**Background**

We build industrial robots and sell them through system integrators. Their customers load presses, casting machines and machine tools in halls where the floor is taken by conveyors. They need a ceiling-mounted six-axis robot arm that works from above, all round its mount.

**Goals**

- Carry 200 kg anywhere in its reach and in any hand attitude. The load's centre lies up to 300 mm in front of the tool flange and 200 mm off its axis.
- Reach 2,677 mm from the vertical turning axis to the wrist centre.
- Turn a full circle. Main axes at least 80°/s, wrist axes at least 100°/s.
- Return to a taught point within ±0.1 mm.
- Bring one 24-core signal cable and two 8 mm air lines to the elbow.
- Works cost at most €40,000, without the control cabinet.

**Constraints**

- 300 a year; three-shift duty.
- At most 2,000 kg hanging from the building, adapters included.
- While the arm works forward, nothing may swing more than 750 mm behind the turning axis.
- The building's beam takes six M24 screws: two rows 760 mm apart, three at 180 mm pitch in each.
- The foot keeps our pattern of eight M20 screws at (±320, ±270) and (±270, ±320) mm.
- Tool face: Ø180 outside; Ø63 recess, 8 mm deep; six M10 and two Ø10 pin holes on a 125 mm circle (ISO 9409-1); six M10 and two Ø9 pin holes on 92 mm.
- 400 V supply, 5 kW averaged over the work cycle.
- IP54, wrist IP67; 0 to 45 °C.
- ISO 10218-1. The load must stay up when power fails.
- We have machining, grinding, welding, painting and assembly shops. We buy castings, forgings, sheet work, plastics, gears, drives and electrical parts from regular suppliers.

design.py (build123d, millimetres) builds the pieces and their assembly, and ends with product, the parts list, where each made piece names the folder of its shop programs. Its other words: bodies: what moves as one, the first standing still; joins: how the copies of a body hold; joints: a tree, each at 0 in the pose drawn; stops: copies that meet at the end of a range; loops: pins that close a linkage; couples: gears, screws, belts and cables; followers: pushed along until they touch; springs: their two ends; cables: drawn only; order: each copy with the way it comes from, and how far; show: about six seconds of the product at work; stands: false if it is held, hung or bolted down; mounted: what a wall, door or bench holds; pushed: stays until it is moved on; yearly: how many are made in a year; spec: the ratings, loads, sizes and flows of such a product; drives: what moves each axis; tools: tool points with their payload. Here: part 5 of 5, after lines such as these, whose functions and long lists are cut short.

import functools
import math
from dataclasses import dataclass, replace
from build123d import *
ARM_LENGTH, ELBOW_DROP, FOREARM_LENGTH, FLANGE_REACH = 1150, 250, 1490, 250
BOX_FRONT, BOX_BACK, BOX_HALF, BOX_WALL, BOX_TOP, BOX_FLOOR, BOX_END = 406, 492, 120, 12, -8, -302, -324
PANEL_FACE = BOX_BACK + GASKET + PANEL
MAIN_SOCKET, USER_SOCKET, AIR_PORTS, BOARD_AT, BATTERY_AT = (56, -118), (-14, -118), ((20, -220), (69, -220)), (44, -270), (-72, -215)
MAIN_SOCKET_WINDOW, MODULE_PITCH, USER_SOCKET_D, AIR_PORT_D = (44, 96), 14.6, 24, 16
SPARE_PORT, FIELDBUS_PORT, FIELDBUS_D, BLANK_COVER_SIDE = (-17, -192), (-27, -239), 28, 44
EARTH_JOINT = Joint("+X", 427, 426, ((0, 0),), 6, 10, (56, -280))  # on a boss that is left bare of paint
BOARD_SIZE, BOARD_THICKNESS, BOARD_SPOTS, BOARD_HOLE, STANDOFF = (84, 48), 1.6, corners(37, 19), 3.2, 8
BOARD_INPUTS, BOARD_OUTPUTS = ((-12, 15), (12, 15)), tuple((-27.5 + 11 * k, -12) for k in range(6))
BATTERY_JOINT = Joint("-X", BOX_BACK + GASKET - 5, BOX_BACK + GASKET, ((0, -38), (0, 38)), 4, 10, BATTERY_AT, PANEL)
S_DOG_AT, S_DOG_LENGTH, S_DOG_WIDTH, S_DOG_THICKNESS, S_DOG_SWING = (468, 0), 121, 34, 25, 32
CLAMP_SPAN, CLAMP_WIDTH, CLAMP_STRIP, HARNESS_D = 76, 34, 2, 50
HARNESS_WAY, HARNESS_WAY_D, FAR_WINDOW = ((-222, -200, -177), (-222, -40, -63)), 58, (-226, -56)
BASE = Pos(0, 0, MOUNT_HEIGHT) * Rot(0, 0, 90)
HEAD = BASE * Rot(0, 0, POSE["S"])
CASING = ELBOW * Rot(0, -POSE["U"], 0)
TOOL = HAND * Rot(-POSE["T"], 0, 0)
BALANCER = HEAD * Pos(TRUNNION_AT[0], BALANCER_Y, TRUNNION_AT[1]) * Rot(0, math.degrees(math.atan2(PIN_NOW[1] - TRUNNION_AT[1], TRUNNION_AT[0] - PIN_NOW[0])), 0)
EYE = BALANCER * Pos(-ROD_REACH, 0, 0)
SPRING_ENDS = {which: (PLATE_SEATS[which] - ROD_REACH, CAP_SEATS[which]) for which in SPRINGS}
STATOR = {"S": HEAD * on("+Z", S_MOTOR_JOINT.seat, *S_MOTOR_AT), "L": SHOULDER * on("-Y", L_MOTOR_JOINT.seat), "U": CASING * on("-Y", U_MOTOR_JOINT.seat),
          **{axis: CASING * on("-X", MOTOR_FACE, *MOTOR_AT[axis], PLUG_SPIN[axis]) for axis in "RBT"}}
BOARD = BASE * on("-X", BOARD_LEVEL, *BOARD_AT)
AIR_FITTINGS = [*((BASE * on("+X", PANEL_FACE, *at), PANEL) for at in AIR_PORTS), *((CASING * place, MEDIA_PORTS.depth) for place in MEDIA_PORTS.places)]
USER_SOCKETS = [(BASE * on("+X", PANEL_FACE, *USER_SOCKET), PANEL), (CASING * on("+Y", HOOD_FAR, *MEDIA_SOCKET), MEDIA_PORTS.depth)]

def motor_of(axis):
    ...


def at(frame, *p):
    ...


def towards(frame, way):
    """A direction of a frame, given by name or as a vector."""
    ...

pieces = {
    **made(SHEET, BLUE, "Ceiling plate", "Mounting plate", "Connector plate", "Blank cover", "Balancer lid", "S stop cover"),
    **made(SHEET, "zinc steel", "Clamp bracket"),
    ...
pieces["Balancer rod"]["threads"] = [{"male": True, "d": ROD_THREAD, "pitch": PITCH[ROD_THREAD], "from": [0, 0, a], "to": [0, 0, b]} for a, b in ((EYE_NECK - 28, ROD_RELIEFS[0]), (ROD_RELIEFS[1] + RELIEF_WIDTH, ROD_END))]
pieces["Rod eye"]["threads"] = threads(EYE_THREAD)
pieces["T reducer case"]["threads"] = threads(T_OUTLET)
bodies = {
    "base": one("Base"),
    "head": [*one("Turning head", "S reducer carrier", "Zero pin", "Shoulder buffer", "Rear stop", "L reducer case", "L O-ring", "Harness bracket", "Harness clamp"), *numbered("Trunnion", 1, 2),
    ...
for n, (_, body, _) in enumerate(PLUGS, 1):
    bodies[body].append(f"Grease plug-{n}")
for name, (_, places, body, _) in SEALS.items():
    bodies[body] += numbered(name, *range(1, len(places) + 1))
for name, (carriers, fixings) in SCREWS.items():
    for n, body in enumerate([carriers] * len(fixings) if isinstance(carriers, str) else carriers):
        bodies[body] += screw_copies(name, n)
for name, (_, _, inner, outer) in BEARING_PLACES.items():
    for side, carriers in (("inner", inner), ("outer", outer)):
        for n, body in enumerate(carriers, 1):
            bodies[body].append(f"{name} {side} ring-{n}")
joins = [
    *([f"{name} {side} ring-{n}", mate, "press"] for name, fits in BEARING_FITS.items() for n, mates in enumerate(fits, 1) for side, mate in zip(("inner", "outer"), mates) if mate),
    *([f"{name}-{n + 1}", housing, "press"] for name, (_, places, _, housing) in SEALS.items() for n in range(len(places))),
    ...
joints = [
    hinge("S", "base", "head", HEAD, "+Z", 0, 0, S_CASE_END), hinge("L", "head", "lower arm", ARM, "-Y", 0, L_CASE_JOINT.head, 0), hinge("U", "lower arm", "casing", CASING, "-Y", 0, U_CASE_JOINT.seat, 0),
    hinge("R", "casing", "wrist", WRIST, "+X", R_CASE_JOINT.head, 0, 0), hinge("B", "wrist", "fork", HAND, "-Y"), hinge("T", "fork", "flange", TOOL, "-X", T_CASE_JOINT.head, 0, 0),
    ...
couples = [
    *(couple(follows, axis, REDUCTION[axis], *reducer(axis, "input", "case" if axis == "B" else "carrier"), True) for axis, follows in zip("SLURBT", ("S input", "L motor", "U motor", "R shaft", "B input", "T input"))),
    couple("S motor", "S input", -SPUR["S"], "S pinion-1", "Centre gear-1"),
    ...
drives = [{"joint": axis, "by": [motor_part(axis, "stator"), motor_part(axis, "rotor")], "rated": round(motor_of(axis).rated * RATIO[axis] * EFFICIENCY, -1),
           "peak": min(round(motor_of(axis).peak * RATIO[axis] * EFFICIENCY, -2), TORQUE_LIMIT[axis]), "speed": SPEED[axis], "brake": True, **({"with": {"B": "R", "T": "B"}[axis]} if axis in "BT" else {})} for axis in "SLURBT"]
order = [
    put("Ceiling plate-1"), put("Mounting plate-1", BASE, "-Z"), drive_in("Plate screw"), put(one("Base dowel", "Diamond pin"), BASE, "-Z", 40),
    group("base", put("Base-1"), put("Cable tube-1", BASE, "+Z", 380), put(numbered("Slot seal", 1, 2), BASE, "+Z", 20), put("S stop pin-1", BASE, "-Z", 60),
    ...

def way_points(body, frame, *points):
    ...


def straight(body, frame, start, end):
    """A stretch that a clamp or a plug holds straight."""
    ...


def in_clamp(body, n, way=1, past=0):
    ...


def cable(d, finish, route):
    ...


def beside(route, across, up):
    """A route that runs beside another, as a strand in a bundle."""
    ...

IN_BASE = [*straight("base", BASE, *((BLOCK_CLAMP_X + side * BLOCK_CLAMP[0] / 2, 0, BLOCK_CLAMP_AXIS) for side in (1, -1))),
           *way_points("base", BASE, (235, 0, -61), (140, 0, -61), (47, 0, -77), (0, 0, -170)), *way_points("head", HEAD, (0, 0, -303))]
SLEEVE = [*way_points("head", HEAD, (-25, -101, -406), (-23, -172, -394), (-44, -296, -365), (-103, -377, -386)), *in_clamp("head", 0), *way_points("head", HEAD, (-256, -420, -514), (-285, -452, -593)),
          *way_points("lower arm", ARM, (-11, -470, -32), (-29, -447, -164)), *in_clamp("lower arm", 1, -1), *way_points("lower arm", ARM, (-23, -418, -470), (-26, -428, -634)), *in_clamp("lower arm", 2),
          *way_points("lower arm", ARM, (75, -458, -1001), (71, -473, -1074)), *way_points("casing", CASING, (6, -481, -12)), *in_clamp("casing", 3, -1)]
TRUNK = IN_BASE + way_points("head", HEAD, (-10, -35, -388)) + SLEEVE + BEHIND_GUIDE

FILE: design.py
THROUGH_HOOD = way_points("casing", CASING, *((FAR_WINDOW[0], y, FAR_WINDOW[1]) for y in (10, 110)))
TO_HEAD_MOTORS = way_points("head", HEAD, (36, -26, -399), (89, -18, -424), (137, 28, -413), (143, 111, -428))
# Each motor: where its leads lie in the bundle (power, then encoder), and their last bends
LEADS = {
    "S": ((29, 7), (33, -8), [(163, 249, -599), (64, 288, -804)], [(135, 250, -620), (40, 300, -760)]),
    "L": ((-29, 7), (-33, -8), [(118, 292, -471), (-93, 349, -500), (-245, 392, -525)], [(110, 280, -455), (-100, 340, -465), (-260, 352, -510)]),
    "U": ((0, 0), (0, 19), [(-190, 175, -40), (-130, 192, 10), (-94, 203, 87), (-34, 201, 115)], [(-185, 165, -15), (-130, 172, 40), (-85, 170, 110), (-25, 166, 128)]),
    "R": ((-14, 5), (-16, -8), [(-205, 178, -88), (-172, 186, -160)], [(-195, 190, -75), (-90, 203, -150), (-5, 205, -190)]),
    "B": ((14, 5), (16, -8), [(-222, 185, -95), (-196, 196, -210), (-162, 182, -302)], [(-215, 198, -85), (-165, 203, -225), (-60, 200, -290), (2, 186, -325)]),
    "T": ((0, -14), (-10, -16), [(-190, -26, -56), (-134, -22, -56), (-99, -21, -93), (-115, -39, -157), (-127, -65, -220)], [(-190, -8, -56), (-130, -4, -58), (-98, -6, -98), (-65, -32, -168), (0, -66, -216)])}


def motor_leads(n, axis):
    motor, (power, signal, power_bends, signal_bends) = motor_of(axis), LEADS[axis]
    body, frame = ("head", HEAD) if axis in "SL" else ("casing", CASING)
    for d, strand, bends, plug, out, pin in ((15 if axis in "SLU" else 11, power, power_bends, motor.power_plug, (0, 0, -10 if axis in "SLU" else 10), -8), (6, signal, signal_bends, motor.encoder_plug, (0, 10, 0), 12)):
        if axis in "SL":
            wide, narrow = (beside(IN_BASE + TO_HEAD_MOTORS, across, strand[1]) for across in (strand[0], strand[0] / 3))
            route = wide[:len(IN_BASE)] + narrow[len(IN_BASE):]
        else:
            route = beside(TRUNK if axis == "T" else TRUNK + THROUGH_HOOD, *strand)
        socket = (MAIN_SOCKET[0] + pin, MAIN_SOCKET[1] + MODULE_PITCH * (2.5 - n))
        start = straight("base", BASE, (PANEL_FACE - 24, *socket), (PANEL_FACE - 30, *socket))
        yield cable(d, "black rubber", start + route + way_points(body, frame, *bends) + straight(body, STATOR[axis], Vector(plug) + Vector(out), plug))


def user_line(d, finish, strand, start, bend, end):
    return cable(d, finish, straight("base", start[0], (0, 0, -28), (0, 0, -33)) + beside(TRUNK, *strand) + way_points("casing", CASING, bend) + straight("casing", end[0], (0, 0, -33), (0, 0, -28)))


cables = [
    cable(HARNESS_D - 2, "#b3aea6 fabric", SLEEVE),
    *(cable(HARNESS_D, "black rubber", in_clamp("lower arm", n, past=14)) for n in (1, 2)),  # the sleeve's rubber wraps under the arm's clamps
    *(lead for n, axis in enumerate("SLURBT") for lead in motor_leads(n, axis)),
    user_line(8, "grey rubber", (10, -16), USER_SOCKETS[0], (-190, 0, -25), USER_SOCKETS[1]),
    *(user_line(8, "blue plastic", (10 * side, 16), AIR_FITTINGS[n], (-185 + 15 * side, 10, -60), AIR_FITTINGS[n + 2]) for n, side in enumerate((-1, 1))),
    cable(12, "black plastic", way_points("base", BASE, (BOX_BACK - 20, *FIELDBUS_PORT), (435, -25, -185)) + beside(IN_BASE, 0, -29) + way_points("head", HEAD, (10, -50, -392), (6, -230, -400))),
    cable(5, "#9bc21b plastic", way_points("base", BASE, (PANEL_FACE - 24, MAIN_SOCKET[0] + 17, MAIN_SOCKET[1] - 38), (452, MAIN_SOCKET[0] + 20, -175), (436, 62, -222),
                                           *((EARTH_JOINT.seat + 3, EARTH_JOINT.at[0], EARTH_JOINT.at[1] + v) for v in (35, 20)))),
    cable(3, "red plastic", way_points("base", BASE, (BATTERY_JOINT.seat - 12, BATTERY_AT[0], BATTERY_AT[1] + 29), (BATTERY_JOINT.seat - 22, BATTERY_AT[0] + 8, -172), (455, -45, -185), (452, -8, -255))
          + way_points("base", BOARD, (*BOARD_INPUTS[0], 18), (*BOARD_INPUTS[0], BOARD_THICKNESS))),
    *(cable(2.5, "red plastic", way_points("base", BOARD, (*output, BOARD_THICKNESS), (*output, 22))
            + way_points("base", BASE, (448, MAIN_SOCKET[0] - 19, -215), *((PANEL_FACE - x, MAIN_SOCKET[0] - 19, MAIN_SOCKET[1] + MODULE_PITCH * (2.5 - n)) for x in (42, 24))))
      for n, output in enumerate(BOARD_OUTPUTS)),
    # the cabinet's cable, from the main socket up to the building's steel
    cable(36, "black rubber", way_points("base", BASE, (PANEL_FACE + 28, *MAIN_SOCKET), (620, 90, -135), (760, 330, -255), (800, 527, -206), (800, 700, -85), (800, 883, 186)))]

product = {
    "name": "Ceiling-mounted six-axis industrial robot arm, 200 kg payload",
    "yearly": 300,
    "pieces": pieces, "bodies": bodies, "joins": joins, "joints": joints, "couples": couples, "drives": drives, "order": order, "cables": cables,
    "followers": [{"joint": "S stop dog", "between": ["S stop dog-1", "Turning head-1"], "pushed": True}],
    "stops": [{"joint": "S stop dog", "at": -side * S_DOG_SWING, "between": ["S stop dog-1", f"S stop buffer-{n}"]} for n, side in enumerate((-1, 1), 1)],
    "loops": [{"between": ["rod", "lower arm"], "at": at(EYE, 0, 0, 0), "axis": towards(EYE, "-Y")}],
    "springs": [{"copy": f"{which.title()} spring-1", "from": ["rod", at(BALANCER, start, 0, 0)], "to": ["balancer", at(BALANCER, end, 0, 0)]} for which, (start, end) in SPRING_ENDS.items()],
    # The tool point is the middle of the flange; the drives are sized for a load whose centre lies 600 from axis B
    "tools": [{"on": "Tool flange-1", "at": at(TOOL, -FLANGE_REACH, 0, 0), "payload_kg": 200}],
    "show": [{"move": {"S": 70, "L": -20, "U": -5, "B": 25}, "seconds": 1.6}, {"move": {"L": -55, "U": 30, "B": 25, "T": 90}, "seconds": 1},
             {"move": {"S": -60, "L": -15, "U": -25, "R": 90, "B": -110, "T": -120}, "seconds": 2}, {"move": {"S": 0, "L": 0, "U": 0, "R": 0, "B": 0, "T": 0}, "seconds": 1.6}],
    "stands": False, "mounted": ["Ceiling plate-1"],
    # 1360 kg of robot and 410 kg of ceiling plates; the wrist is IP67, and the rest IP54
    "spec": {"grams": 1770000, "watts": 5000, "ip": 54, "celsius": [0, 45], "mates": [["Tool flange-1", "PCD 125"], ["Tool flange-1", "PCD 92"]]}}
